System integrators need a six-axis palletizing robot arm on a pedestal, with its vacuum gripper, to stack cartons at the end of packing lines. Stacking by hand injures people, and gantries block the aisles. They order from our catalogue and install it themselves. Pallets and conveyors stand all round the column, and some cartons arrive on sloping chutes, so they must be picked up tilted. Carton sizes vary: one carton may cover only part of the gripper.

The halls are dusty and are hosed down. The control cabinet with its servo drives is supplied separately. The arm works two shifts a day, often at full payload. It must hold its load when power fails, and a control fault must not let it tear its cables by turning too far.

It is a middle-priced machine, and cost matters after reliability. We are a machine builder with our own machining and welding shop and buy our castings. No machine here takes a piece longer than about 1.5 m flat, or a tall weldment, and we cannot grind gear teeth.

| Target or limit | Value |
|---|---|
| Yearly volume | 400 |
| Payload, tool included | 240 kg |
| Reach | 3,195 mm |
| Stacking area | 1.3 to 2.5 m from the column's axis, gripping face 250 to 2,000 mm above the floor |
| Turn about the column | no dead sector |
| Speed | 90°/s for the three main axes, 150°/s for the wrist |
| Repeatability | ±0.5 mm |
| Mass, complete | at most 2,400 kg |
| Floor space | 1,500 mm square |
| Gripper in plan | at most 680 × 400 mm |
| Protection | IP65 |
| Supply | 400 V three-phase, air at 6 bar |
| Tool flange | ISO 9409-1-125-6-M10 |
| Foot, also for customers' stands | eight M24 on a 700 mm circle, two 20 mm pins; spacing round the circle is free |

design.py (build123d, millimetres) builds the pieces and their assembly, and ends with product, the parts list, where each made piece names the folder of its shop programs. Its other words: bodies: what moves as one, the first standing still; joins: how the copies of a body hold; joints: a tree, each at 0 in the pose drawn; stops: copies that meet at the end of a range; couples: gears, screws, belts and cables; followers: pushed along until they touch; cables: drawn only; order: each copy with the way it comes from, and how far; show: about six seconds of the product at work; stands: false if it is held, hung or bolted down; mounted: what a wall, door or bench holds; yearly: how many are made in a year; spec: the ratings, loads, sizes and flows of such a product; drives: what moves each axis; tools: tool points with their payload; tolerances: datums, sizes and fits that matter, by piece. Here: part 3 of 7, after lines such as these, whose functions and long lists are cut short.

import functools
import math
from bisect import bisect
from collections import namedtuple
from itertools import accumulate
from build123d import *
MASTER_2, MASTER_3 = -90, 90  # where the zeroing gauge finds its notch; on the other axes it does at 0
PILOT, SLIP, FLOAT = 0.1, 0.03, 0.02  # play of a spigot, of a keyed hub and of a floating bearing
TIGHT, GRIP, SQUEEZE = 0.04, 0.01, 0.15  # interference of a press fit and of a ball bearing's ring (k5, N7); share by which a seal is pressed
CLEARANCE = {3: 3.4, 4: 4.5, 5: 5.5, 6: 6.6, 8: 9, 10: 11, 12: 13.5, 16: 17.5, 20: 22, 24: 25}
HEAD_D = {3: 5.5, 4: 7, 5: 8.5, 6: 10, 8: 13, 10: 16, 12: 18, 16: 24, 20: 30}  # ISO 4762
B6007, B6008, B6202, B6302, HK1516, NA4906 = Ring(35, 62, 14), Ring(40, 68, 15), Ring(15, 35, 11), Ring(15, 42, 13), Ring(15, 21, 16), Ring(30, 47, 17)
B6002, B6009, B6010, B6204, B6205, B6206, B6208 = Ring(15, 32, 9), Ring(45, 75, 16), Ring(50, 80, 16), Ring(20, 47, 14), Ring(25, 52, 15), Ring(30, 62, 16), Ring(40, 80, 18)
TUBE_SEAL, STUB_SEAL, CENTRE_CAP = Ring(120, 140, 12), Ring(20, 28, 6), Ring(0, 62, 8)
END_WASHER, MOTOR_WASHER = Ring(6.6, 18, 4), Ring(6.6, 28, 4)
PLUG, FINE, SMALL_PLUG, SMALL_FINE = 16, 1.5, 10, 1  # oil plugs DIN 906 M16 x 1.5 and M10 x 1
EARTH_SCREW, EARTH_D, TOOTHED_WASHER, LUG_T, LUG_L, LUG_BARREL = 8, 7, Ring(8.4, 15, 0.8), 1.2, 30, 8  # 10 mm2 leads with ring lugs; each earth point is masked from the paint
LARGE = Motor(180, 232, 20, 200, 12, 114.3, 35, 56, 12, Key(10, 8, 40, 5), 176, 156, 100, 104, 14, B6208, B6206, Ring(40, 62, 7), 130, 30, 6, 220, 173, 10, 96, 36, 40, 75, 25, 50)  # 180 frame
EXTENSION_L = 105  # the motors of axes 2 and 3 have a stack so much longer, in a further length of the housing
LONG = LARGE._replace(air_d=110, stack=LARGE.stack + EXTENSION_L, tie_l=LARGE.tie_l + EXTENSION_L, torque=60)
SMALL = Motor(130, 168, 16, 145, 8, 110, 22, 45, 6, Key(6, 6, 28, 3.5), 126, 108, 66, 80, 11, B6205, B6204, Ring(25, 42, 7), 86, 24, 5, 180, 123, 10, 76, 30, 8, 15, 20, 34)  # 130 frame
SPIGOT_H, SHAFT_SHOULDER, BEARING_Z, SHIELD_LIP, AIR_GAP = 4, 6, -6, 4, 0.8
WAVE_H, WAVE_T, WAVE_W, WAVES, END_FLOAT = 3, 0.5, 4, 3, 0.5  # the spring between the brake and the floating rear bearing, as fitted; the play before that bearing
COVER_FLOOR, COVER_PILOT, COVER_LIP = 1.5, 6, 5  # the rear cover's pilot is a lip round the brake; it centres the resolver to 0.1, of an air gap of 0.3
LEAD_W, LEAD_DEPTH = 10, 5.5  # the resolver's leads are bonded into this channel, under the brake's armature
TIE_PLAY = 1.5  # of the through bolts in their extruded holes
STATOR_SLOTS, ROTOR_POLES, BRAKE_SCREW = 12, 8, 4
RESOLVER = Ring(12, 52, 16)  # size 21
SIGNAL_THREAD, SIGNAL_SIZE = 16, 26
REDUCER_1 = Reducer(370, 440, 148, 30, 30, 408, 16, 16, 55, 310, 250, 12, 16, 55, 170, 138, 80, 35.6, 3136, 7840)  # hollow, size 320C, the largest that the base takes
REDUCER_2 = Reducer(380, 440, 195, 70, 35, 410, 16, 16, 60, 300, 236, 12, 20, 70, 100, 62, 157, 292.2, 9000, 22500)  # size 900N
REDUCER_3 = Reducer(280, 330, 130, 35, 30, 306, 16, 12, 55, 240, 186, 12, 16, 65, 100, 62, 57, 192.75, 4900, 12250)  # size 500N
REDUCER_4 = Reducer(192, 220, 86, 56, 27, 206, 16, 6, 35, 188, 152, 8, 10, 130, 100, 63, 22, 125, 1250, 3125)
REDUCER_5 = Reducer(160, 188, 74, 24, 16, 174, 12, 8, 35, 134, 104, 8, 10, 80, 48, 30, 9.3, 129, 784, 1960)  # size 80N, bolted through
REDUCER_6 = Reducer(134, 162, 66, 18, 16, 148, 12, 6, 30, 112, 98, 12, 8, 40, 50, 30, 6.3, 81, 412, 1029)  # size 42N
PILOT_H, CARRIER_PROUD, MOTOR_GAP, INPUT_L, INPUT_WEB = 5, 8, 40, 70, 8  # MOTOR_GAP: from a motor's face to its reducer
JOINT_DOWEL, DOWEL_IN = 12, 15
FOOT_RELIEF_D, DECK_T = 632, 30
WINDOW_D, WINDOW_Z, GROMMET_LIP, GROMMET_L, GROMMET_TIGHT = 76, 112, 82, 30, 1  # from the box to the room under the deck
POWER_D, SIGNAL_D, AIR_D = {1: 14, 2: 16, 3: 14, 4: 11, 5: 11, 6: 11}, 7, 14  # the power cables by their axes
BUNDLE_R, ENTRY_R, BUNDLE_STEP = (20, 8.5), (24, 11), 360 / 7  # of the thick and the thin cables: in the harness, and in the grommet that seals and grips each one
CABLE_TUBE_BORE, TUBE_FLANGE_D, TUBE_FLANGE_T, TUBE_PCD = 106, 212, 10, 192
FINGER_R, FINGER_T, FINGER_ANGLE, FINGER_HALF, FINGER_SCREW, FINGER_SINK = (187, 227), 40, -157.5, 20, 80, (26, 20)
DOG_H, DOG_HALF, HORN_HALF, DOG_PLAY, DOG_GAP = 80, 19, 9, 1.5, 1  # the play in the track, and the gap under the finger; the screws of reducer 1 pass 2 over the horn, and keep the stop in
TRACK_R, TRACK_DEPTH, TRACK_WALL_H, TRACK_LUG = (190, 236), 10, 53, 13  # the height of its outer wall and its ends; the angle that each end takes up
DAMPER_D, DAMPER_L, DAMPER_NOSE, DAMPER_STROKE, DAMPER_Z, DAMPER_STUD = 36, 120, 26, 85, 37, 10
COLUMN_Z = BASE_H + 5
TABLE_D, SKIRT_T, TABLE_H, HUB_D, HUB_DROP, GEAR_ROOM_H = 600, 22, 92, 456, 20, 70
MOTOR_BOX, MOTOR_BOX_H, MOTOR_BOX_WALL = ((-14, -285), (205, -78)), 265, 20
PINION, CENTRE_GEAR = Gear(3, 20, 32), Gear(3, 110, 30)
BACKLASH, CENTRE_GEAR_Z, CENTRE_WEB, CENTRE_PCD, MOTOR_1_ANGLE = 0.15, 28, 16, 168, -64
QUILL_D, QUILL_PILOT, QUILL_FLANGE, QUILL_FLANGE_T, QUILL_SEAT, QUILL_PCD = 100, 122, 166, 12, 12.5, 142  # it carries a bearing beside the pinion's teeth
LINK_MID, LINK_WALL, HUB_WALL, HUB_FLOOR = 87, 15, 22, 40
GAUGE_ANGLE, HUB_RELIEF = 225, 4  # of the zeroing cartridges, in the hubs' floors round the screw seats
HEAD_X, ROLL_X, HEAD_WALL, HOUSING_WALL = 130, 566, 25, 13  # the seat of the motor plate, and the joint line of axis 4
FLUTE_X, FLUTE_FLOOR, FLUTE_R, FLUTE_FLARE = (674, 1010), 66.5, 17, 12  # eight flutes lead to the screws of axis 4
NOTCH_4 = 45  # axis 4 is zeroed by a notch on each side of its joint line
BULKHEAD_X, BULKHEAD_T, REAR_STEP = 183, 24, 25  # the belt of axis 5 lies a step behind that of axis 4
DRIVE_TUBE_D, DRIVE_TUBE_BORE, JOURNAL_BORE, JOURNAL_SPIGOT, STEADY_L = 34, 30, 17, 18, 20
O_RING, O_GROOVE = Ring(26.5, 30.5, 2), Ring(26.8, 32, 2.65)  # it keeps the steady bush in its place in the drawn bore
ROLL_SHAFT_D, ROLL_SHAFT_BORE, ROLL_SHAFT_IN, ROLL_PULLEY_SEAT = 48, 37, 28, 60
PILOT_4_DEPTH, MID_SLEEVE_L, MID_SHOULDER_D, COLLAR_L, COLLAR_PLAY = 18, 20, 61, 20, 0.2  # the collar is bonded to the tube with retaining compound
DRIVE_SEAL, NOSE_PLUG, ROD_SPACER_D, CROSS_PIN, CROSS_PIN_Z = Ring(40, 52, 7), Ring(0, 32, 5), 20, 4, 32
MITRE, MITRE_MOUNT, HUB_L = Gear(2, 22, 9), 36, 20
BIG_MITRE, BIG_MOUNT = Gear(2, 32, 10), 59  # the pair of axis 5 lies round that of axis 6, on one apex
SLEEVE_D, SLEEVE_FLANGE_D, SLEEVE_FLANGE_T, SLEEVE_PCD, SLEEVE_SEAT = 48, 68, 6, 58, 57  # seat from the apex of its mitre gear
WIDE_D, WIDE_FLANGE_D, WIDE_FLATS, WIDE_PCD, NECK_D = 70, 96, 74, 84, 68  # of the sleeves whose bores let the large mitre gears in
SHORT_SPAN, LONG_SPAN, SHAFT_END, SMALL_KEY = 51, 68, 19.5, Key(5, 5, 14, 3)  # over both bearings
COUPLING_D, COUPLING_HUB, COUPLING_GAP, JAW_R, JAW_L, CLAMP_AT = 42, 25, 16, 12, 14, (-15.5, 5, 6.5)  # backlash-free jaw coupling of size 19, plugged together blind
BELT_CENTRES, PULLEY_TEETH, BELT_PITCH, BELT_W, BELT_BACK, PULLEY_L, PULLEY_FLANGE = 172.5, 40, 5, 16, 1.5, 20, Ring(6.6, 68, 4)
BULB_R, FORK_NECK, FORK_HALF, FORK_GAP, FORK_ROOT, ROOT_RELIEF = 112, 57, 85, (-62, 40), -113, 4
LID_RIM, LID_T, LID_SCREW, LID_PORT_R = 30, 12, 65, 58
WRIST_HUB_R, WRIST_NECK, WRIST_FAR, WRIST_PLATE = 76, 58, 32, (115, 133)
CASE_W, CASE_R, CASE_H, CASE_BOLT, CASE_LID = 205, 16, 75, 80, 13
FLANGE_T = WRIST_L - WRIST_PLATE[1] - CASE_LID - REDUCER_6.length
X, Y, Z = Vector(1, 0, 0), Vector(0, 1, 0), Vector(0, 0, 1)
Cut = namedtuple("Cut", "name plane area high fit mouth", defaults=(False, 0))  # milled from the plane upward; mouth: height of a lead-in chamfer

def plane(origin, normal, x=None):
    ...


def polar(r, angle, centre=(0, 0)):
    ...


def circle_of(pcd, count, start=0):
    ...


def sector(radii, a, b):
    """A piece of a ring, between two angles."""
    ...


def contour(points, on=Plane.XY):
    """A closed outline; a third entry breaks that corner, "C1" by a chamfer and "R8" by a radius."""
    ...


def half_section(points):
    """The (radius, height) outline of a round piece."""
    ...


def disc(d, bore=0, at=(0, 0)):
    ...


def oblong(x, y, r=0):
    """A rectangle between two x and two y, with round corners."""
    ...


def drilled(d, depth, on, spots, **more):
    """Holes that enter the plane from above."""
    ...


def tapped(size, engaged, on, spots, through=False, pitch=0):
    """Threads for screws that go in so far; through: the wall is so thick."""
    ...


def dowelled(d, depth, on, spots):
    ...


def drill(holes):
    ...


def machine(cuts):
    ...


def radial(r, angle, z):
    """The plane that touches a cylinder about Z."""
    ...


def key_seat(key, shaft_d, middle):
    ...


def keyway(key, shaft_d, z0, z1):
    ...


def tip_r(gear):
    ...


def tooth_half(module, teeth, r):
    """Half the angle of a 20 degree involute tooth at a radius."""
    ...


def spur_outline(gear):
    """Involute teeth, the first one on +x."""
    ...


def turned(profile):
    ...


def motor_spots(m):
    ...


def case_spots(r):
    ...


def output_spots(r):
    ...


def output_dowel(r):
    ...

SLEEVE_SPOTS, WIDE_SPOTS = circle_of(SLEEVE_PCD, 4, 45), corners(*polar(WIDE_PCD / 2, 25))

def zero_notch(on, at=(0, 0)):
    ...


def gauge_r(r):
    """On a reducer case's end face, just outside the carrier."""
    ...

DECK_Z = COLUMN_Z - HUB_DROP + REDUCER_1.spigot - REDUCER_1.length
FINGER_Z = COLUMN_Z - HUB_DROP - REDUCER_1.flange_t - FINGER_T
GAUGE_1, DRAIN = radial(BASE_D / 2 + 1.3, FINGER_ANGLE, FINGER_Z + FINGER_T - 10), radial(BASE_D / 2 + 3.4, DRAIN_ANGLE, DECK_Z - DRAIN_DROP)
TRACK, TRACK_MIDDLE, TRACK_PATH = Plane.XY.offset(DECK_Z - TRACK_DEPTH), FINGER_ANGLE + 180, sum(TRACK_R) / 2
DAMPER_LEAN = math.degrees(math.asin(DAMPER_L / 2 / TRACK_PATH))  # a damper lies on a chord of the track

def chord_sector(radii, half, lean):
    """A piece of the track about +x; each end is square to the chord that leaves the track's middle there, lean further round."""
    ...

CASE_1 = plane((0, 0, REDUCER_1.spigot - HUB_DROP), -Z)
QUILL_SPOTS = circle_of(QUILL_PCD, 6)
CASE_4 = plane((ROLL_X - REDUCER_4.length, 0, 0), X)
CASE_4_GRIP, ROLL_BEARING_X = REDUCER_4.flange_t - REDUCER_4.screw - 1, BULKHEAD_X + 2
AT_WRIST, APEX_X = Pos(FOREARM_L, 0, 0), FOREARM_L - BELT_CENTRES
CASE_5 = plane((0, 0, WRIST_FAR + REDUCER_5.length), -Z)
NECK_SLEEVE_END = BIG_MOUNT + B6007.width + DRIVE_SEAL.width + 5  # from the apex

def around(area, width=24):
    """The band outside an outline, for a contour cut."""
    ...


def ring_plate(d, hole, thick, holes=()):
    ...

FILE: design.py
def make_harness_grommet():
    """A hole of its own size for each cable."""
    lip, seat, face = GROMMET_LIP / 2, (WINDOW_D + GROMMET_TIGHT) / 2, Plane.XY.offset(3)
    with BuildPart() as part:
        revolve(half_section([(0, 3), (lip, 3, "C1"), (lip, 0), (seat, 0), (seat, -GROMMET_L, "C2"), (0, -GROMMET_L)]), Axis.Z)
        for k, thick in enumerate([*POWER_D.values(), AIR_D]):
            drill([h for d, r in zip((thick, SIGNAL_D), ENTRY_R) for h in drilled(d, GROMMET_L + 3, face, [polar(r, 90 - BUNDLE_STEP * k)])])
        drill(drilled(EARTH_D, GROMMET_L + 3, face, [(0, 0)]))
    return part.part


def make_earth_lug():
    """Its barrel points to +x."""
    r = LUG_BARREL / 2
    with BuildPart() as part:
        extrude(disc(TOOTHED_WASHER.outside), LUG_T)
        extrude(oblong((0, LUG_L / 2), (-r, r)), LUG_T)
        extrude(plane((LUG_L / 2 - 2, 0, r + 0.2), X) * disc(LUG_BARREL), LUG_L / 2 + 2)
        extrude(disc(TOOTHED_WASHER.bore), LUG_T, mode=Mode.SUBTRACT)
    return part.part


def make_toothed_washer():
    with BuildPart() as part:
        with BuildSketch():
            add(disc(TOOTHED_WASHER.outside, TOOTHED_WASHER.bore))
            with PolarLocations(TOOTHED_WASHER.outside / 2, 8):
                Rectangle(3, 2, mode=Mode.SUBTRACT)
        extrude(amount=TOOTHED_WASHER.width)
    return part.part


def make_air_inlet():
    with BuildPart() as part:
        revolve(half_section([(5, -16), (PLUG / 2, -16), (PLUG / 2, 0), (10, 0), (10, 28, "C1"), (5, 28)]), Axis.Z)
        with BuildSketch():
            RegularPolygon(11, 6, major_radius=False)
            Circle(5, mode=Mode.SUBTRACT)
        extrude(amount=8)
    return part.part


# ================================================================ Axis 1
TUBE_L = COLUMN_Z + TABLE_H - 2 - DECK_Z + DECK_T
CABLE_TUBE = [(CABLE_TUBE_BORE / 2, -TUBE_FLANGE_T, "C2"), (TUBE_SEAL.bore / 2, -TUBE_FLANGE_T, "C1"), (TUBE_SEAL.bore / 2, TUBE_L, "C2"), (CABLE_TUBE_BORE / 2, TUBE_L, "C2")]
TUBE_FLANGE = [((TUBE_SEAL.bore + PILOT) / 2, -TUBE_FLANGE_T, "C1"), (TUBE_FLANGE_D / 2, -TUBE_FLANGE_T, "C1"), (TUBE_FLANGE_D / 2, 0), ((REDUCER_1.pilot_d - PILOT) / 2, 0), ((REDUCER_1.pilot_d - PILOT) / 2, 6, "C1"),
               ((TUBE_SEAL.bore + PILOT) / 2, 6, "C1")]
CENTRE_PILOT = 148
CENTRE_BLANK = [(CENTRE_PILOT / 2, 0, "C1"), (tip_r(CENTRE_GEAR), 0), (tip_r(CENTRE_GEAR), CENTRE_GEAR.width), (146, CENTRE_GEAR.width, "C1"), (146, CENTRE_WEB, "R2"), (CENTRE_PILOT / 2, CENTRE_WEB, "C1")]
PINION_END = MOTOR_BOX_H - CENTRE_GEAR_Z + 1
PINION_SEAT = LARGE.shaft_l + 160
PINION_COLLAR = PINION_END - PINION.width - 5
PINION_BEARING_Z, PINION_JOURNAL = PINION_COLLAR - B6010.width, (B6010.bore + GRIP) / 2
QUILL_TOP, QUILL_END, QUILL_BORE = QUILL_SEAT - QUILL_FLANGE_T, PINION_COLLAR + 2, B6010.outside + FLOAT
QUILL = [(LARGE.spigot_d / 2, QUILL_TOP, "C0.5"), (QUILL_FLANGE / 2, QUILL_TOP, "C1"), (QUILL_FLANGE / 2, QUILL_SEAT), ((QUILL_PILOT - PILOT) / 2, QUILL_SEAT), ((QUILL_PILOT - PILOT) / 2, QUILL_SEAT + 20, "C1"),
         (QUILL_D / 2, QUILL_SEAT + 20, "R5"), (QUILL_D / 2, QUILL_END, "C1"), (QUILL_BORE / 2, QUILL_END, "C1"), (QUILL_BORE / 2, SPIGOT_H + 2, "C2"), (LARGE.spigot_d / 2, SPIGOT_H + 2)]
FINGER_HOLES = [polar(REDUCER_1.pcd / 2, s * 180 / REDUCER_1.count) for s in (1, -1)]
DOG_R, DOG_SHOULDER = (TRACK_R[0] + DOG_PLAY, TRACK_R[1] - DOG_PLAY), FINGER_Z - DOG_GAP - TRACK.origin.Z
DOG_ENDS = [plane((*polar(TRACK_PATH, s * DOG_HALF), DAMPER_Z), (*polar(s, s * (DOG_HALF + DAMPER_LEAN) + 90), 0), Z) for s in (-1, 1)]
PINION_BLANK = [(LARGE.shaft_d / 2, SHAFT_SHOULDER + 2, "C1"), (24.5, SHAFT_SHOULDER + 2, "C1"), (24.5, PINION_BEARING_Z - 2), (PINION_JOURNAL, PINION_BEARING_Z), (PINION_JOURNAL, PINION_COLLAR), (26, PINION_COLLAR), (26, PINION_END - PINION.width),
                (tip_r(PINION), PINION_END - PINION.width), (tip_r(PINION), PINION_END), (10, PINION_END), (10, PINION_SEAT), (CLEARANCE[12] / 2, PINION_SEAT), (CLEARANCE[12] / 2, LARGE.shaft_l), (LARGE.shaft_d / 2, LARGE.shaft_l)]


def tube_flange_holes():
    return drilled(CLEARANCE[8], TUBE_FLANGE_T + 2, plane((0, 0, -TUBE_FLANGE_T), -Z), circle_of(TUBE_PCD, 4))


def make_cable_tube():
    return turned(CABLE_TUBE)


def make_tube_flange():
    with BuildPart() as part:
        revolve(half_section(TUBE_FLANGE), Axis.Z)
        drill(tube_flange_holes())
    return part.part


def cut_teeth(gear, z):
    with BuildPart() as gaps:
        extrude(Plane.XY.offset(z) * disc(2 * tip_r(gear) + 4), gear.width)
        extrude(Plane.XY.offset(z) * spur_outline(gear), gear.width, mode=Mode.SUBTRACT)
    return gaps.part


def centre_gear_holes():
    return drilled(CLEARANCE[8], CENTRE_WEB + 2, Plane.XY.offset(CENTRE_WEB), circle_of(CENTRE_PCD, 8))


def make_centre_gear():  # its flanks and the pinion's stay as hobbed and hardened, for want of a gear grinder
    with BuildPart() as part:
        revolve(half_section(CENTRE_BLANK), Axis.Z)
        add(cut_teeth(CENTRE_GEAR, 0), mode=Mode.SUBTRACT)
        drill(centre_gear_holes())
    return part.part


def make_column_pinion():
    with BuildPart() as part:
        revolve(half_section(PINION_BLANK), Axis.Z)
        add(cut_teeth(PINION, PINION_END - PINION.width), mode=Mode.SUBTRACT)
        keyway(LARGE.key, LARGE.shaft_d, SHAFT_SHOULDER, LARGE.shaft_l - 3)
    return part.part


def quill_holes():
    return drilled(CLEARANCE[8], QUILL_FLANGE_T + 1, plane((0, 0, QUILL_TOP), -Z), QUILL_SPOTS, sink=18.4)


def make_pinion_quill():
    with BuildPart() as part:
        revolve(half_section(QUILL), Axis.Z)
        drill(quill_holes())
    return part.part


def finger_outline():
    return sector(FINGER_R, -FINGER_HALF, FINGER_HALF)


def finger_holes():
    return drilled(CLEARANCE[REDUCER_1.screw], FINGER_T + 2, Plane.XY.offset(FINGER_T), FINGER_HOLES) + zero_notch(radial(FINGER_R[1], 0, GAUGE_1.origin.Z - FINGER_Z))


def finger_counterbores():
    return drilled(*FINGER_SINK, plane((0, 0, 0), -Z), FINGER_HOLES)


def make_stop_finger():
    with BuildPart() as part:
        extrude(finger_outline(), FINGER_T)
        drill(finger_holes())
        drill(finger_counterbores())
    return part.part


def dog_outline():
    return chord_sector(DOG_R, DOG_HALF, DAMPER_LEAN)


def dog_cuts():
    radii = DOG_R[0] - 14, DOG_R[1] + 14
    return [Cut("shoulder", Plane.XY.offset(DOG_SHOULDER), sector(radii, *sorted((s * HORN_HALF, s * (DOG_HALF + 6)))), DOG_H - DOG_SHOULDER) for s in (1, -1)]


def dog_holes():
    return [h for end in DOG_ENDS for h in tapped(DAMPER_STUD, 15, end, [(0, 0)])]


def make_trailing_stop():
    with BuildPart() as part:
        extrude(dog_outline(), DOG_H)
        machine(dog_cuts())
        drill(dog_holes())
    return part.part


def make_crash_damper():
    """Its nose is driven into a tube, which it widens; the body has flats for a spanner."""
    r, nose, body = DAMPER_D / 2, DAMPER_NOSE / 2, DAMPER_L - DAMPER_STROKE
    with BuildPart() as part:
        revolve(half_section([(0, -15), (DAMPER_STUD / 2, -15, "C0.5"), (DAMPER_STUD / 2, 0), (r, 0, "C1"), (r, body, "C3"), (nose, body), (nose, DAMPER_L, "R3"), (0, DAMPER_L)]), Axis.Z)
        for s in (1, -1):
            extrude(oblong((-r, r), sorted((s * (r - 2), s * r))), 12, mode=Mode.SUBTRACT)
    return part.part


# ================================================================ Servomotors; z = 0 is the mounting face, the shaft points to +z
Levels = namedtuple("Levels", "stack stack_end shield bearing brake end resolver tail")


def levels(m):
    stack = -m.flange_t - 7 - m.winding
    shield = stack - m.stack - m.winding - 4
    brake = shield - m.rear.width - WAVE_H - SHIELD_LIP
    end = brake - m.brake_l - 2
    return Levels(stack, stack - m.stack, shield, shield - SHIELD_LIP, brake, end, end - m.cover_t - 4, end - m.cover_t - 4 - RESOLVER.width)


def octagon(m):
    with BuildSketch() as sketch:
        RegularPolygon(m.flats / 2, 8, major_radius=False, rotation=22.5)
        fillet(sketch.vertices(), 10)
    return sketch.face()


def tie_spots(m):
    return circle_of(m.tie_pcd, 4, 22.5)


def brake_spots(m):
    return circle_of(m.brake_d - 12, 3)


def socket_planes(m):
    z = levels(m)
    return [plane((m.flats / 2, 0, at), X, Z) for at in (z.shield + m.plug_thread / 2 + 1, z.brake - m.brake_l / 2)]


def rotor_bore(m):
    return m.front.bore + 6


def flange_profile(m):
    spigot, inner, seat = (m.spigot_d - PILOT) / 2, (m.stator_d - PILOT) / 2, (m.front.outside - GRIP) / 2
    return [(m.seal.outside / 2, SPIGOT_H, "C0.5"), (spigot, SPIGOT_H, "C1"), (spigot, 0), (m.corner_d / 2, 0, "C1"), (m.corner_d / 2, -m.flange_t, "C1"), (inner, -m.flange_t), (inner, -m.flange_t - 5, "C1"),
            (seat, -m.flange_t - 5, "C0.5"), (seat, BEARING_Z), (m.seal.outside / 2 - 2, BEARING_Z), (m.seal.outside / 2 - 2, SPIGOT_H - m.seal.width), (m.seal.outside / 2, SPIGOT_H - m.seal.width)]


def flange_cuts(m):
    return [Cut("flats", Plane.XY.offset(-m.flange_t - 1), around(oblong((-m.side / 2, m.side / 2), (-m.side / 2, m.side / 2), 3), (m.corner_d - m.side) / 2 + 3), m.flange_t + 1)]


def flange_holes(m):
    return drilled(CLEARANCE[m.screw], m.flange_t + 2, Plane.XY, motor_spots(m)) + tapped(m.tie, m.flange_t, Plane.XY, tie_spots(m), True)


def motor_flange(m):
    with BuildPart() as part:
        revolve(half_section(flange_profile(m)), Axis.Z)
        machine(flange_cuts(m))
        drill(flange_holes(m))
    return part.part


def housing_section(m):
    with BuildSketch() as sketch:
        add(octagon(m))
        Circle(m.stator_d / 2 - 3, mode=Mode.SUBTRACT)
        with Locations(*tie_spots(m)):
            Circle((m.tie + TIE_PLAY) / 2, mode=Mode.SUBTRACT)
    return sketch.face()


def housing_bores(m):
    z, r = levels(m), m.stator_d / 2
    return [(0, -m.flange_t), (r + 1, -m.flange_t), (r, -m.flange_t - 1), (r, z.stack_end), (r - 3, z.stack_end), (r - 3, z.shield), (r, z.shield), (r, z.end + 1), (r + 1, z.end), (0, z.end)]


def housing_holes(m):
    power, signal = socket_planes(m)
    wall = (m.flats - m.stator_d) / 2 + 4.5
    return tapped(m.plug_thread, wall, power, [(0, 0)], True, FINE) + tapped(SIGNAL_THREAD, wall, signal, [(0, 0)], True, FINE)


def motor_housing(m):
    with BuildPart() as part:
        extrude(Plane.XY.offset(levels(m).end) * housing_section(m), -levels(m).end - m.flange_t)
        revolve(half_section(housing_bores(m)), Axis.Z, mode=Mode.SUBTRACT)
        drill(housing_holes(m))
    return part.part


def shield_profile(m):
    z, r, seat, lip = levels(m), (m.stator_d + TIGHT * 2) / 2, (m.rear.outside + FLOAT) / 2, m.rear.outside / 2 - WAVE_W - 1.5
    return [(lip, z.shield), (r, z.shield, "C1"), (r, z.brake, "C1"), (seat, z.brake, "C0.5"), (seat, z.bearing + END_FLOAT), (lip, z.bearing + END_FLOAT)]


def lead_way(m):
    return polar(m.stator_d / 2 - 8, 60)


def shield_holes(m):
    back = plane((0, 0, levels(m).brake), -Z)
    return tapped(BRAKE_SCREW, 10, back, brake_spots(m)) + drilled(8, m.rear.width + WAVE_H + SHIELD_LIP + 2, back, [lead_way(m)])


def motor_shield(m):
    with BuildPart() as part:
        revolve(half_section(shield_profile(m)), Axis.Z)
        drill(shield_holes(m))
    return part.part


def cover_profile(m):
    z, r, spigot = levels(m), m.flats / 2 / math.cos(math.pi / 8) + 1, (m.stator_d - PILOT) / 2
    back, seat = z.end - m.cover_t, (RESOLVER.outside + PILOT) / 2
    lip = [(spigot - COVER_LIP, z.end + COVER_FLOOR), (spigot - COVER_LIP, z.end + COVER_PILOT), (spigot, z.end + COVER_PILOT, "C0.5")]
    return [(seat, z.end + COVER_FLOOR, "C1"), *lip, (spigot, z.end), (r, z.end), (r, back), (m.cap_d / 2, back, "R3"), (m.cap_d / 2 - 2, back - m.cap_l, "R6"), (0, back - m.cap_l),
            (0, z.tail - 5), (seat - 3, z.tail - 5), (seat - 3, z.tail), (seat, z.tail)]


def cover_cuts(m):
    end, channel = levels(m).end, oblong((RESOLVER.outside / 2 - LEAD_W, m.stator_d / 2 - COVER_LIP - 1), (-LEAD_W / 2, LEAD_W / 2), 4)
    return [Cut("flats", Plane.XY.offset(end - m.cover_t - 0.5), around(octagon(m)), m.cover_t + 0.5), Cut("channel for the resolver's leads", Plane.XY.offset(end + COVER_FLOOR - LEAD_DEPTH), channel, LEAD_DEPTH)]


def cover_holes(m):
    return drilled(CLEARANCE[m.tie], m.cover_t + 2, Plane.XY.offset(levels(m).end), tie_spots(m))


def motor_cover(m):
    with BuildPart() as part:
        revolve(half_section(cover_profile(m)), Axis.Z)
        machine(cover_cuts(m))
        drill(cover_holes(m))
    return part.part


def motor_shaft_profile(m):
    z, front, rear, core = levels(m), m.front.bore / 2, m.rear.bore / 2, rotor_bore(m) / 2
    end, collar, over = (m.shaft_d - SLIP) / 2, BEARING_Z - m.front.width, GRIP / 2
    return [(0, m.shaft_l), (end, m.shaft_l, "C1"), (end, SHAFT_SHOULDER), (front + over, SHAFT_SHOULDER, "C0.5"), (front + over, collar), (front + 4, collar), (front + 4, z.stack), (core, z.stack), (core, z.stack_end, "C1"),
            (rear + 3.5, z.stack_end), (rear + 3.5, z.bearing), (rear + over, z.bearing), (rear + over, z.brake + 2, "C0.5"), (rear - 2, z.brake + 2), (rear - 2, z.end + 1, "C0.5"), (7.5, z.end + 1), (7.5, z.resolver),
            (RESOLVER.bore / 2, z.resolver), (RESOLVER.bore / 2, z.tail - 2, "C0.5"), (0, z.tail - 2)]


def motor_key_z(m):
    return (SHAFT_SHOULDER + m.shaft_l) / 2


def motor_shaft_holes(m):
    return tapped(m.end_screw, 14 if m is SMALL else 21, Plane.XY.offset(m.shaft_l), [(0, 0)])


def motor_shaft(m):
    with BuildPart() as part:
        revolve(half_section(motor_shaft_profile(m)), Axis.Z)
        machine([key_seat(m.key, m.shaft_d, motor_key_z(m))])
        drill(motor_shaft_holes(m))
    return part.part


def slots(m, less=0):
    inner, outer = m.air_d / 2 + 3 + less, m.stator_d / 2 - m.stator_d / 16 - less
    return [contour([(inner, -inner * 0.13 + less), (outer, -outer * 0.15 + less), (outer, outer * 0.15 - less), (inner, inner * 0.13 - less)]).rotate(Axis.Z, 360 * k / STATOR_SLOTS) for k in range(STATOR_SLOTS)]


def stator(m):
    with BuildPart() as part:
        with BuildSketch(Plane.XY.offset(levels(m).stack_end)):
            add(disc(m.stator_d - PILOT, m.air_d))
            add(slots(m), mode=Mode.SUBTRACT)
        extrude(amount=m.stack)
    return part.part


def winding(m):
    z, inner, outer = levels(m), m.air_d / 2 + 2, m.stator_d / 2 - 6
    with BuildPart() as part:
        with BuildSketch(Plane.XY.offset(z.stack_end)):
            add(slots(m, 0.3))
        extrude(amount=m.stack)
        for face, way in ((z.stack, 1), (z.stack_end, -1)):
            revolve(half_section([(inner, face), (outer, face), (outer, face + way * m.winding, "R5"), (inner, face + way * m.winding, "R5")]), Axis.Z)
    return part.part


def magnet_rotor(m):
    r = m.air_d / 2 - AIR_GAP
    with BuildPart() as part:
        with BuildSketch(Plane.XY.offset(levels(m).stack_end)):
            add(disc(2 * r, rotor_bore(m) - TIGHT))
            with PolarLocations(r, ROTOR_POLES):
                Rectangle(8, r / 10, mode=Mode.SUBTRACT)
        extrude(amount=m.stack)
    return part.part


def brake_magnet(m):
    z, r = levels(m).brake, m.brake_d / 2
    with BuildPart() as part:
        revolve(half_section([(m.rear.bore / 2 + 6, z), (r, z), (r, z - 6), (r - 11, z - 6), (r - 11, z - m.brake_l + 7), (m.rear.bore / 2 + 6, z - m.brake_l + 7)]), Axis.Z)
        drill(drilled(CLEARANCE[BRAKE_SCREW], 7, plane((0, 0, z - 6), -Z), brake_spots(m)))
    return part.part


def brake_armature(m):
    z, hub = levels(m).brake, m.rear.bore / 2 - 2 - TIGHT / 2
    return turned([(hub, z + 2), (hub + 6, z + 2), (hub + 6, z - m.brake_l + 6.7), (m.brake_d / 2 - 11, z - m.brake_l + 6.7), (m.brake_d / 2 - 11, z - m.brake_l), (hub, z - m.brake_l)])


def wave_spring(m):
    """It stands 0.2 into the bearing's outer ring, which it presses with some 300 N."""
    outer, rise, steps = m.rear.outside / 2 - 0.5, WAVE_H + 0.2 - WAVE_T, 8 * WAVES
    heights = [rise * (1 - math.cos(math.tau * WAVES * k / steps)) / 2 for k in range(steps + 1)]
    sections = [Wire.make_polygon([(*polar(r, 360 * k / steps), z + t) for r, t in ((outer - WAVE_W, 0), (outer, 0), (outer, WAVE_T), (outer - WAVE_W, WAVE_T))]) for k, z in enumerate(heights)]
    with BuildPart() as part:
        add([Solid.make_loft(half, ruled=True) for half in (sections[:steps // 2 + 1], sections[steps // 2:])])
    return part.part


def make_large_motor_flange():
    return motor_flange(LARGE)


def make_large_motor_housing():
    return motor_housing(LARGE)


def make_large_motor_shield():
    return motor_shield(LARGE)


def make_large_motor_cover():
    return motor_cover(LARGE)


def make_large_motor_shaft():
    return motor_shaft(LARGE)


def make_long_motor_shaft():
    return motor_shaft(LONG)


EXTENSION_BORE = [(0, 0), (LARGE.stator_d / 2 + 1, 0), (LARGE.stator_d / 2, -1), (LARGE.stator_d / 2, 1 - EXTENSION_L), (LARGE.stator_d / 2 + 1, -EXTENSION_L), (0, -EXTENSION_L)]


def make_motor_extension():  # a piece of its own, since no boring bar reaches through the whole length
    with BuildPart() as part:
        extrude(housing_section(LARGE), -EXTENSION_L)
        revolve(half_section(EXTENSION_BORE), Axis.Z, mode=Mode.SUBTRACT)
    return part.part


def make_small_motor_flange():
    return motor_flange(SMALL)


def make_small_motor_housing():
    return motor_housing(SMALL)


def make_small_motor_shield():
    return motor_shield(SMALL)


def make_small_motor_cover():
    return motor_cover(SMALL)


def make_small_motor_shaft():
    return motor_shaft(SMALL)


def make_resolver_stator():
    return ring_plate(RESOLVER.outside, 32.6, RESOLVER.width)

def make_resolver_rotor():
    return ring_plate(32, RESOLVER.bore - TIGHT / 2, RESOLVER.width)


def angled_connector(thread, size):
    """An angled socket with its keyed plug, which points to -y."""
    with BuildPart() as part:
        Cylinder(thread / 2, 8, align=(Align.CENTER, Align.CENTER, Align.MAX))
        extrude(oblong((-size / 2, size / 2), (-size / 2, size / 2), 4), size + 6)
        chamfer(part.edges().group_by(Axis.Z)[-1], 2)
        add(plane((0, 0, size / 2 + 4), -Y) * turned([(0, 0), (size * 0.4, 0), (size * 0.4, size * 0.8), (size * 0.47, size * 0.8), (size * 0.47, size * 1.4), (size * 0.38, size * 1.4), (size * 0.38, size * 2, "C2"), (0, size * 2)]))
    return part.part


def make_large_power_connector():
    return angled_connector(LARGE.plug_thread, LARGE.plug)


def make_power_connector():
    return angled_connector(SMALL.plug_thread, SMALL.plug)


def make_signal_connector():
    return angled_connector(SIGNAL_THREAD, SIGNAL_SIZE)


# ================================================================ Reducers; z = 0 is the input side
NOTCH_ANGLES = {REDUCER_2: GAUGE_ANGLE + 180 - MASTER_2, REDUCER_3: GAUGE_ANGLE + MASTER_3}


def reducer_case(r):
    body, inner, top = (r.body_d - PILOT) / 2, r.carrier_d / 2 + 0.5, r.spigot + r.flange_t
    with BuildPart() as part:
        revolve(half_section([(inner, 0), (body, 0, "C1"), (body, r.spigot), (r.flange_d / 2, r.spigot), (r.flange_d / 2, top, "C1"), (body, top), (body, r.length - CARRIER_PROUD, "C1"), (inner, r.length - CARRIER_PROUD)]), Axis.Z)
        drill(drilled(CLEARANCE[r.screw], r.flange_t, Plane.XY.offset(top), case_spots(r)))
        if r in NOTCH_ANGLES:
            drill(zero_notch(Plane.XY.offset(r.length - CARRIER_PROUD), polar(gauge_r(r), NOTCH_ANGLES[r])))
    return part.part


def output_grip(r):
    return {REDUCER_1: DECK_T, REDUCER_4: FLUTE_X[0] - ROLL_X, REDUCER_5: r.length - 12, REDUCER_6: FLANGE_T - 10}.get(r, HUB_FLOOR)


def output_threads(r):
    return [] if r is REDUCER_5 else tapped(r.out_screw, r.out_l - output_grip(r), Plane.XY.offset(r.length), output_spots(r))


def dowel_d(r):
    return 8 if r in (REDUCER_4, REDUCER_6) else JOINT_DOWEL


def reducer_output(r):
    pilot, face, centre = (r.pilot_d - PILOT) / 2, Plane.XY.offset(r.length), r.centre_d / 2
    mouth = [(centre + 6, r.length + PILOT_H), (centre + 6, INPUT_L - 8.3), (centre, INPUT_L - 8.3)] if r is REDUCER_1 else [(centre, r.length + PILOT_H)]
    with BuildPart() as part:
        revolve(half_section([(centre, 2), (r.carrier_d / 2, 2), (r.carrier_d / 2, r.length, "C1"), (pilot, r.length), (pilot, r.length + PILOT_H, "C1"), *mouth]), Axis.Z)
        if r is REDUCER_5:
            drill(drilled(CLEARANCE[10], r.length, face, output_spots(r)) + drilled(17, 12, plane((0, 0, 0), -Z), output_spots(r)))
        else:
            drill(output_threads(r) + dowelled(dowel_d(r), DOWEL_IN, face, output_dowel(r)))
    return part.part


INPUT_1_FACE = CASE_1.origin.Z - CENTRE_GEAR_Z


def input_1_threads():
    return tapped(8, 14, plane((0, 0, INPUT_1_FACE), -Z), circle_of(CENTRE_PCD, 8), True)


def make_reducer_1_input():
    pilot, outer, inner = (CENTRE_PILOT - PILOT) / 2, REDUCER_1.centre_d / 2 - 0.5, TUBE_SEAL.bore / 2 + 2
    with BuildPart() as part:
        revolve(half_section([(inner, INPUT_1_FACE - 8), (pilot, INPUT_1_FACE - 8, "C1"), (pilot, INPUT_1_FACE), (94, INPUT_1_FACE), (94, 1.7), (outer, 1.7), (outer, INPUT_L - 8), (outer + 6, INPUT_L - 8), (outer + 6, INPUT_L), (inner, INPUT_L)]), Axis.Z)
        drill(input_1_threads())
    return part.part


def input_gear():
    """For reducers 2 and 3: keyed to the motor's shaft and drawn onto its end."""
    mouth, floor = SHAFT_SHOULDER + 2 - MOTOR_GAP, LARGE.shaft_l - MOTOR_GAP
    with BuildPart() as part:
        revolve(half_section([(LARGE.shaft_d / 2, mouth, "C1"), (27, mouth, "C1"), (27, 30), (30.5, 34), (30.5, INPUT_L, "C1"), (CLEARANCE[12] / 2, INPUT_L), (CLEARANCE[12] / 2, floor), (LARGE.shaft_d / 2, floor)]), Axis.Z)
        keyway(LARGE.key, LARGE.shaft_d, mouth, floor)
    return part.part


CARRIER_4_CORE, CARRIER_4_STEP = 78, REDUCER_4.spigot + 4


def make_reducer_4_case():
    r, top = REDUCER_4, REDUCER_4.spigot + REDUCER_4.flange_t
    body, core, mouth = (r.body_d - PILOT) / 2, CARRIER_4_CORE + 0.5, r.carrier_d / 2 + 0.5
    with BuildPart() as part:
        revolve(half_section([(core, 0), (body, 0, "C1"), (body, r.spigot), (r.flange_d / 2, r.spigot), (r.flange_d / 2, top, "C1"), (mouth, top), (mouth, CARRIER_4_STEP - 0.5), (core, CARRIER_4_STEP - 0.5)]), Axis.Z)
        drill(drilled(CLEARANCE[r.screw], r.flange_t, Plane.XY.offset(top), case_spots(r)) + zero_notch(radial(r.flange_d / 2, NOTCH_4, top - 10)))
        drill(drilled(HEAD_D[r.screw] + 1, r.flange_t - CASE_4_GRIP, Plane.XY.offset(top), case_spots(r)))
    return part.part


def eccentric(r, play=0):
    """The cams and their bearings, as one collar"""
    return [(r, 20 - play), (r + 8, 20 - play), (r + 8, 60 + play), (r, 60 + play)]


def make_reducer_4_output():
    r = REDUCER_4
    pilot, centre = (r.pilot_d - PILOT) / 2, r.centre_d / 2
    with BuildPart() as part:
        revolve(half_section([(centre, 2), (CARRIER_4_CORE, 2), (CARRIER_4_CORE, CARRIER_4_STEP), (r.carrier_d / 2, CARRIER_4_STEP), (r.carrier_d / 2, r.length, "C1"), (pilot, r.length), (pilot, r.length + PILOT_H, "C1"), (centre, r.length + PILOT_H),
                              *eccentric(centre, 0.1)[::-1]]), Axis.Z)
        drill(output_threads(r) + dowelled(dowel_d(r), DOWEL_IN, Plane.XY.offset(r.length), output_dowel(r)))
    return part.part


def make_reducer_4_input():
    """The hollow eccentric shaft; the roll shaft plugs into it."""
    outer, floor = REDUCER_4.centre_d / 2 - 0.5, ROLL_SHAFT_IN + 2
    with BuildPart() as part:
        revolve(half_section([(ROLL_SHAFT_D / 2, 0, "C1"), (outer, 0), *eccentric(outer), (outer, REDUCER_4.length), (ROLL_SHAFT_BORE / 2 + 1, REDUCER_4.length), (ROLL_SHAFT_BORE / 2 + 1, floor), (ROLL_SHAFT_D / 2, floor)]), Axis.Z)
        keyway(SMALL_KEY, ROLL_SHAFT_D, 0, floor)
    return part.part


INPUT_5_OUT = BIG_MOUNT + LONG_SPAN - CASE_5.origin.Z  # from reducer 5 to its pulley


def input_5_thread():
    return tapped(6, 14, plane((0, 0, -INPUT_5_OUT - SHAFT_END), -Z), [(0, 0)])


def make_reducer_5_input():
    """Its gear end runs in the reducer's own pilot bearing, and its shank in the lid."""
    seat, end, land, shoulder = (B6302.bore + GRIP) / 2, (B6302.bore - SLIP) / 2, STUB_SEAL.bore / 2, B6302.width - INPUT_5_OUT
    with BuildPart() as part:
        revolve(half_section([(0, -INPUT_5_OUT - SHAFT_END), (end, -INPUT_5_OUT - SHAFT_END, "C0.5"), (end, -INPUT_5_OUT - 0.5), (seat, -INPUT_5_OUT), (seat, shoulder), (land, shoulder, "C0.5"), (land, 3), (14.5, 5), (14.5, 50), (0, 50)]), Axis.Z)
        machine([key_seat(SMALL_KEY, B6302.bore, -INPUT_5_OUT - SHAFT_END / 2)])
        drill(input_5_thread())
    return part.part


def make_reducer_6_input():
    """Keyed on the stub shaft of a cartridge, which carries it, and drawn onto its end."""
    mouth = MITRE_MOUNT + LONG_SPAN + 1 - WRIST_PLATE[1] - CASE_LID
    floor, hole = mouth + SHAFT_END - 1, CLEARANCE[6] / 2
    with BuildPart() as part:
        revolve(half_section([(B6002.bore / 2, mouth, "C0.5"), (13, mouth), (13, 3), (14.5, 5), (14.5, 50), (5.5, 50), (5.5, floor + INPUT_WEB), (hole, floor + INPUT_WEB), (hole, floor), (B6002.bore / 2, floor)]), Axis.Z)
        keyway(SMALL_KEY, B6002.bore, mouth, floor)
    return part.part


LID_ROOF, LID_TOP = REDUCER_5.spigot + 1, REDUCER_5.spigot + INPUT_5_OUT  # from the flange of reducer 5
LID_BEARING = LID_TOP - B6302.width
LID = [(REDUCER_5.body_d / 2, 0, "C1"), (REDUCER_5.flange_d / 2, 0, "C0.5"), (REDUCER_5.flange_d / 2, LID_RIM), (78, LID_RIM), (72, LID_ROOF + LID_T), (38, LID_ROOF + LID_T), (30, LID_TOP),
       ((B6302.outside - GRIP) / 2, LID_TOP, "C0.5"), ((B6302.outside - GRIP) / 2, LID_BEARING), (STUB_SEAL.outside / 2, LID_BEARING), (STUB_SEAL.outside / 2, LID_ROOF, "C0.5"), (REDUCER_5.body_d / 2, LID_ROOF)]
LID_PORTS = tapped(SMALL_PLUG, LID_T, Plane.XY.offset(LID_ROOF + LID_T), circle_of(2 * LID_PORT_R, 2, 90), True, SMALL_FINE)


def lid_holes():
    return drilled(CLEARANCE[REDUCER_5.screw], LID_RIM + 2, Plane.XY.offset(LID_RIM), case_spots(REDUCER_5)) + LID_PORTS


def make_reducer_lid():
    with BuildPart() as part:
        revolve(half_section(LID), Axis.Z)
        drill(lid_holes())
    return part.part


# ================================================================ Wrist drive; a cartridge's origin is the apex of a small mitre gear on it
STUB_SEAL_Z = MITRE_MOUNT + B6002.width + 1  # between the bearings
Sleeve = namedtuple("Sleeve", "name seat span d flange_d spots journal")
TRUNNION = Sleeve("Trunnion sleeve", SLEEVE_SEAT, SHORT_SPAN, SLEEVE_D, SLEEVE_FLANGE_D, SLEEVE_SPOTS, True)
LONG_SLEEVE = Sleeve("Long sleeve", WRIST_PLATE[1], LONG_SPAN, SLEEVE_D, SLEEVE_FLANGE_D, SLEEVE_SPOTS, False)
CROSS_SLEEVE = Sleeve("Cross sleeve", FORK_HALF - BIG_MOUNT + MITRE_MOUNT, LONG_SPAN, WIDE_D, WIDE_FLANGE_D, WIDE_SPOTS, False)


def sleeve_profile(kind):
    outer, race, z0, z1, rim = (kind.d - (PILOT if kind.d == WIDE_D else SLIP)) / 2, (B6002.outside - GRIP) / 2, MITRE_MOUNT, MITRE_MOUNT + kind.span, (kind.flange_d - PILOT) / 2
    far_race, far_z = (B6202.outside - GRIP) / 2, z1 - B6202.width
    top, end, seal, floor = kind.seat + SLEEVE_FLANGE_T, max(z1, kind.seat + SLEEVE_FLANGE_T), STUB_SEAL.outside / 2, STUB_SEAL_Z + STUB_SEAL.width
    if kind.journal:
        shoulder, neck = FORK_HALF - B6009.width, (B6009.bore + GRIP) / 2
        nose = [(25, top), (25, shoulder), (neck, shoulder), (neck, end, "C1")]
    else:
        nose = [(24.5, top), (24.5, end, "C0.5")] if end > top else []
    return [(race, z0, "C0.5"), (outer, z0, "C1"), (outer, kind.seat), (rim, kind.seat), (rim, top, "C0.5"), *nose,
            (far_race, end, "C0.5"), (far_race, far_z), (seal - 1, far_z), (seal - 1, floor), (seal, floor), (seal, z0 + B6002.width, "C0.5"), (race, z0 + B6002.width)]


def sleeve_flange_holes(seat, spots):
    return drilled(CLEARANCE[4], SLEEVE_FLANGE_T + 0.1, Plane.XY.offset(seat + SLEEVE_FLANGE_T), spots)


def wide_flats(seat):
    return [Cut("flat", Plane.XY.offset(seat - 0.5), oblong((-WIDE_FLANGE_D / 2, WIDE_FLANGE_D / 2), sorted((s * WIDE_FLATS / 2, s * (WIDE_FLATS / 2 + 22))), 10), SLEEVE_FLANGE_T + 0.5) for s in (1, -1)]


def sleeve(kind):
    with BuildPart() as part:
        revolve(half_section(sleeve_profile(kind)), Axis.Z)
        machine(wide_flats(kind.seat) if kind.d == WIDE_D else [])
        drill(sleeve_flange_holes(kind.seat, kind.spots))
    return part.part


def stub_profile(span):
    seat, end, z0, z1 = (B6002.bore + GRIP) / 2, (B6002.bore - SLIP) / 2, MITRE_MOUNT, MITRE_MOUNT + span
    far_z = z1 - B6202.width
    return [(0, z0 - SHAFT_END), (end, z0 - SHAFT_END, "C0.5"), (end, z0 - 0.5), (seat, z0), (seat, z0 + B6002.width), (STUB_SEAL.bore / 2, z0 + B6002.width, "C0.5"), (STUB_SEAL.bore / 2, far_z), (seat, far_z), (seat, z1), (end, z1 + 0.5),
            (end, z1 + SHAFT_END, "C0.5"), (0, z1 + SHAFT_END)]


def stub_keys(span):
    return MITRE_MOUNT - SHAFT_END / 2, MITRE_MOUNT + span + SHAFT_END / 2


def stub_holes(span):
    return tapped(6, 14, plane((0, 0, MITRE_MOUNT - SHAFT_END), -Z), [(0, 0)]) + tapped(6, 14, Plane.XY.offset(MITRE_MOUNT + span + SHAFT_END), [(0, 0)])


def stub_shaft(span):
    with BuildPart() as part:
        revolve(half_section(stub_profile(span)), Axis.Z)
        machine([key_seat(SMALL_KEY, B6002.bore, z) for z in stub_keys(span)])
        drill(stub_holes(span))
    return part.part


def make_cross_sleeve():
    return sleeve(CROSS_SLEEVE)


def make_trunnion_sleeve():
    return sleeve(TRUNNION)


def make_long_sleeve():
    return sleeve(LONG_SLEEVE)


def make_short_stub_shaft():
    return stub_shaft(SHORT_SPAN)


def make_long_stub_shaft():
    return stub_shaft(LONG_SPAN)


def mitre_blank(gear, hole, face, mount, hub_r):
    """With its teeth; the hub runs from face to mount, measured from the apex."""
    m, z, lean = gear.module, gear.teeth, math.sqrt(0.5)
    r, cone = m * z / 2, m * z / 2 / lean
    toe = 1 - gear.width / cone
    heights = (-1.4 * m, -0.6 * m, 0.2 * m, m)
    flank = [(h, (cone + h) * math.radians(tooth_half(m, z / lean, cone + h))) for h in heights]
    heel = [Vector(r + h * lean, s * w, r - h * lean) for s, side in ((1, flank), (-1, flank[::-1])) for h, w in side]
    root = (r - 1.25 * m * lean, r + 1.25 * m * lean)
    rim, boss = root[0] * toe - 1.5, hole / 2 + 2.5
    dish = [(rim, root[1] * toe - 0.5)] * (face > root[1] * toe)
    with BuildPart() as part:
        revolve(half_section([(hole / 2, face), (rim, face), *dish, (root[0] * toe - 0.4, root[1] * toe - 0.5), (root[0] + 0.3, root[1] + 0.35), (hub_r, root[1] + 5), (hub_r, mount - 1), (boss, mount - 1), (boss, mount), (hole / 2, mount)]), Axis.Z)
        tooth = Solid.make_loft([Wire.make_polygon(heel), Wire.make_polygon([p * toe for p in heel])], ruled=True)
        add([tooth.rotate(Axis.Z, 360 * k / z) for k in range(z)])
    return part.part


def keyed_mitre(gear, hole, mount, hub_r):
    with BuildPart() as part:
        add(mitre_blank(gear, hole, mount - HUB_L, mount, hub_r))
        keyway(SMALL_KEY, hole, 0, mount)
    return part.part


def make_mitre_gear():
    return keyed_mitre(MITRE, B6002.bore, MITRE_MOUNT, 15)


def make_large_mitre_gear():
    return keyed_mitre(BIG_MITRE, B6002.bore, BIG_MOUNT, 27)


def make_hollow_mitre_gear():
    return keyed_mitre(BIG_MITRE, B6007.bore - TIGHT / 2, BIG_MOUNT, 27)


def cross_pin_hole(r, z):
    return dowelled(CROSS_PIN, 2 * r + 1, radial(r, 0, z), [(0, 0)])


def make_pinned_mitre_gear():
    with BuildPart() as part:
        add(mitre_blank(MITRE, B6002.bore, MITRE_MOUNT - HUB_L, MITRE_MOUNT, 15))
        drill(cross_pin_hole(15, CROSS_PIN_Z))
    return part.part


# ---------------------------------------------------------------- The shafts on axis 4; the drive rod's z runs from the apex to the rear, the roll shaft's from its rear end toward the wrist
def behind(x):
    return APEX_X - x


ROLL_PULLEY_X = BULKHEAD_X - 3  # the flanged side of the pulley of axis 4
ROLL_SHAFT_X = ROLL_PULLEY_X - PULLEY_L, CASE_4.origin.X + ROLL_SHAFT_IN
SET_HUB_L, SET_HUB_D, SET_SCREW, SET_SCREW_L, TAIL_OUT = 12, 48, 6, 8, 5
TAIL_X, TUBE_X = ROLL_SHAFT_X[0] - REAR_STEP - SET_HUB_L - TAIL_OUT, ROLL_SHAFT_X[0] + NA4906.width + 5  # where the shaft of axis 5 begins, and its tube
JOURNAL_Z, TUBE_Z = BIG_MOUNT - HUB_L, NECK_SLEEVE_END + 3
DRIVE_TUBE_L, TUBE_SPIGOT_R = behind(TUBE_X) - TUBE_Z, DRIVE_TUBE_BORE / 2 - PILOT
NOSE_SEAT, NOSE_BEARING = BELT_CENTRES + FORK_ROOT, 50  # ahead of the apex
ROD_Z = 0.5 - NOSE_BEARING - B6002.width, behind(TAIL_X - COUPLING_HUB - 1)
ROD_PIN_Z = ROD_Z[1] - COUPLING_HUB / 2 + 1


def journal_profile(bearing, shoulder, land_d, tube):
    """An end of the drive tube, from its mouth, which holds a needle bearing for the rod."""
    seat, needle = (bearing.bore + GRIP) / 2, (HK1516.outside - 2 * GRIP) / 2
    return [(needle, 0, "C0.5"), (seat, 0, "C1"), (seat, shoulder), (land_d / 2, shoulder), (land_d / 2, tube, "C1"), (TUBE_SPIGOT_R, tube), (TUBE_SPIGOT_R, tube + JOURNAL_SPIGOT, "C1"),
            (JOURNAL_BORE / 2, tube + JOURNAL_SPIGOT, "C3"), (JOURNAL_BORE / 2, HK1516.width), (needle, HK1516.width)]


FRONT_JOURNAL, FRONT_KEY_Z = journal_profile(B6007, HUB_L + B6007.width, DRIVE_SEAL.bore, TUBE_Z - JOURNAL_Z), HUB_L / 2
REAR_JOURNAL, REAR_KEY_Z = journal_profile(NA4906, ROLL_SHAFT_X[0] + NA4906.width - TAIL_X, DRIVE_TUBE_D + 1, TUBE_X - TAIL_X), SET_HUB_L + TAIL_OUT + PULLEY_L / 2
STEADY = [(B6002.bore / 2 + 0.15, 0, "C4"), (DRIVE_TUBE_BORE / 2 + TIGHT, 0, "C1"), (DRIVE_TUBE_BORE / 2 + TIGHT, STEADY_L, "C1"), (B6002.bore / 2 + 0.15, STEADY_L, "C1")]
O_GROOVE_Z = (STEADY_L - O_GROOVE.width) / 2
ROD_SPACER_L = MITRE_MOUNT - HUB_L + NOSE_BEARING
ROD_SPACER = [(B6002.bore / 2 + 0.25, 0), (ROD_SPACER_D / 2, 0, "C0.5"), (ROD_SPACER_D / 2, ROD_SPACER_L, "C0.5"), (B6002.bore / 2 + 0.25, ROD_SPACER_L)]
ROLL_SHAFT_L, ROLL_SEAT_Z = ROLL_SHAFT_X[1] - ROLL_SHAFT_X[0], ROLL_BEARING_X - ROLL_SHAFT_X[0]
NEEDLE_SEAT = NA4906.outside - 3 * GRIP  # P7, as this ring turns
ROLL_SHAFT = [(NEEDLE_SEAT / 2, 0, "C0.5"), (ROLL_PULLEY_SEAT / 2, 0, "C1"), (ROLL_PULLEY_SEAT / 2, PULLEY_L), (32, PULLEY_L), (32, ROLL_SEAT_Z - 2), (29, ROLL_SEAT_Z), ((B6010.bore + GRIP) / 2, ROLL_SEAT_Z),
              ((B6010.bore + GRIP) / 2, ROLL_SEAT_Z + B6010.width, "C0.5"), ((ROLL_SHAFT_D - SLIP) / 2, ROLL_SEAT_Z + B6010.width), ((ROLL_SHAFT_D - SLIP) / 2, ROLL_SHAFT_L, "C1"), (ROLL_SHAFT_BORE / 2, ROLL_SHAFT_L, "C1"),
              (ROLL_SHAFT_BORE / 2, NA4906.width), (NEEDLE_SEAT / 2, NA4906.width)]
ROLL_KEYS = (ROLL_PULLEY_SEAT, PULLEY_L / 2), (ROLL_SHAFT_D, ROLL_SHAFT_L - ROLL_SHAFT_IN / 2)
SEAL_FLOOR, NECK_R, NECK_HOLE = NECK_SLEEVE_END - 3, (NECK_D + TIGHT) / 2, DRIVE_SEAL.bore / 2 + 4
NECK_SLEEVE = [((B6007.outside - GRIP) / 2, BIG_MOUNT, "C0.5"), (NECK_R, BIG_MOUNT, "C0.5"), (NECK_R, NECK_SLEEVE_END - 0.2), (NECK_R - 5.5, NECK_SLEEVE_END + 3.1), (NECK_HOLE, NECK_SLEEVE_END + 3.1),
               (NECK_HOLE, SEAL_FLOOR), (DRIVE_SEAL.outside / 2, SEAL_FLOOR), (DRIVE_SEAL.outside / 2, BIG_MOUNT + B6007.width, "C0.5"), ((B6007.outside - GRIP) / 2, BIG_MOUNT + B6007.width)]  # the gear's thrust keeps it on its cone
MID_X, MID_R, MID_HOLE = ROLL_X + PILOT_H + END_FLOAT, (REDUCER_4.pilot_d + TIGHT) / 2, B6008.bore / 2 + 1
MID_SEAT_L = ROLL_X + PILOT_4_DEPTH - MID_X
MID_SLEEVE = [((B6008.outside - GRIP) / 2, 0, "C0.5"), (MID_R, 0, "C0.5"), (MID_R, MID_SEAT_L - 0.2), (MID_R - 12.9, MID_SLEEVE_L), (MID_HOLE, MID_SLEEVE_L, "C3"), (MID_HOLE, B6008.width + 1),
              (MID_SHOULDER_D / 2, B6008.width + 1), (MID_SHOULDER_D / 2, B6008.width), ((B6008.outside - GRIP) / 2, B6008.width)]  # it stops on its cone; the reducer's pilot keeps it and its bearing in
TUBE_COLLAR = [((DRIVE_TUBE_D + COLLAR_PLAY) / 2, 0, "C0.5"), ((B6008.bore - FLOAT) / 2, 0, "C1"), ((B6008.bore - FLOAT) / 2, COLLAR_L, "C1"), ((DRIVE_TUBE_D + COLLAR_PLAY) / 2, COLLAR_L, "C0.5")]
NOSE_Z = NOSE_BEARING - STUB_SEAL.width - 3, NOSE_BEARING + B6002.width + END_WASHER.width + 1 + NOSE_PLUG.width
NOSE_CAP = [(STUB_SEAL.outside / 2, NOSE_Z[0], "C0.5"), ((WIDE_D - SLIP) / 2, NOSE_Z[0], "C1"), ((WIDE_D - SLIP) / 2, NOSE_SEAT), (WIDE_FLANGE_D / 2, NOSE_SEAT), (WIDE_FLANGE_D / 2, NOSE_SEAT + SLEEVE_FLANGE_T, "C0.5"),
            (21, NOSE_SEAT + SLEEVE_FLANGE_T), (21, NOSE_Z[1], "C0.5"), ((B6002.outside - GRIP) / 2, NOSE_Z[1], "C0.5"), ((B6002.outside - GRIP) / 2, NOSE_BEARING), (STUB_SEAL.outside / 2 - 1, NOSE_BEARING),
            (STUB_SEAL.outside / 2 - 1, NOSE_BEARING - 3), (STUB_SEAL.outside / 2, NOSE_BEARING - 3)]


def keyed(profile, *keys):
    with BuildPart() as part:
        revolve(half_section(profile), Axis.Z)
        machine([key_seat(SMALL_KEY, d, z) for d, z in keys])
    return part.part


def make_front_journal():
    return keyed(FRONT_JOURNAL, (B6007.bore, FRONT_KEY_Z))


def make_rear_journal():
    return keyed(REAR_JOURNAL, (NA4906.bore, REAR_KEY_Z))


def make_roll_shaft():
    return keyed(ROLL_SHAFT, *ROLL_KEYS)


def make_drive_tube():
    return ring_plate(DRIVE_TUBE_D, DRIVE_TUBE_BORE, DRIVE_TUBE_L)


def make_steady_bush():
    with BuildPart() as part:
        revolve(half_section(STEADY), Axis.Z)
        extrude(Plane.XY.offset(O_GROOVE_Z) * disc(O_GROOVE.outside, O_GROOVE.bore), O_GROOVE.width, mode=Mode.SUBTRACT)
    return part.part


def make_o_ring():
    with BuildPart() as part:
        Torus((O_RING.bore + O_RING.width) / 2, O_RING.width / 2)
    return part.part


def rod_holes():
    return tapped(6, 14, plane((0, 0, ROD_Z[0]), -Z), [(0, 0)]) + [h for z in (CROSS_PIN_Z, ROD_PIN_Z) for h in cross_pin_hole(B6002.bore / 2, z)]


def make_drive_rod():
    """Ground shafting, h6."""
    with BuildPart() as part:
        extrude(Plane.XY.offset(ROD_Z[0]) * disc(B6002.bore), ROD_Z[1] - ROD_Z[0])
        drill(rod_holes())
    return part.part


def make_rod_spacer():
    return turned(ROD_SPACER)


def make_neck_sleeve():
    return turned(NECK_SLEEVE)


def make_middle_sleeve():
    return turned(MID_SLEEVE)


def make_tube_collar():
    return turned(TUBE_COLLAR)


def make_nose_cap():
    with BuildPart() as part:
        revolve(half_section(NOSE_CAP), Axis.Z)
        machine(wide_flats(NOSE_SEAT))
        drill(sleeve_flange_holes(NOSE_SEAT, WIDE_SPOTS))
    return part.part


CLAMP_SEAT = plane(CLAMP_AT, Y)
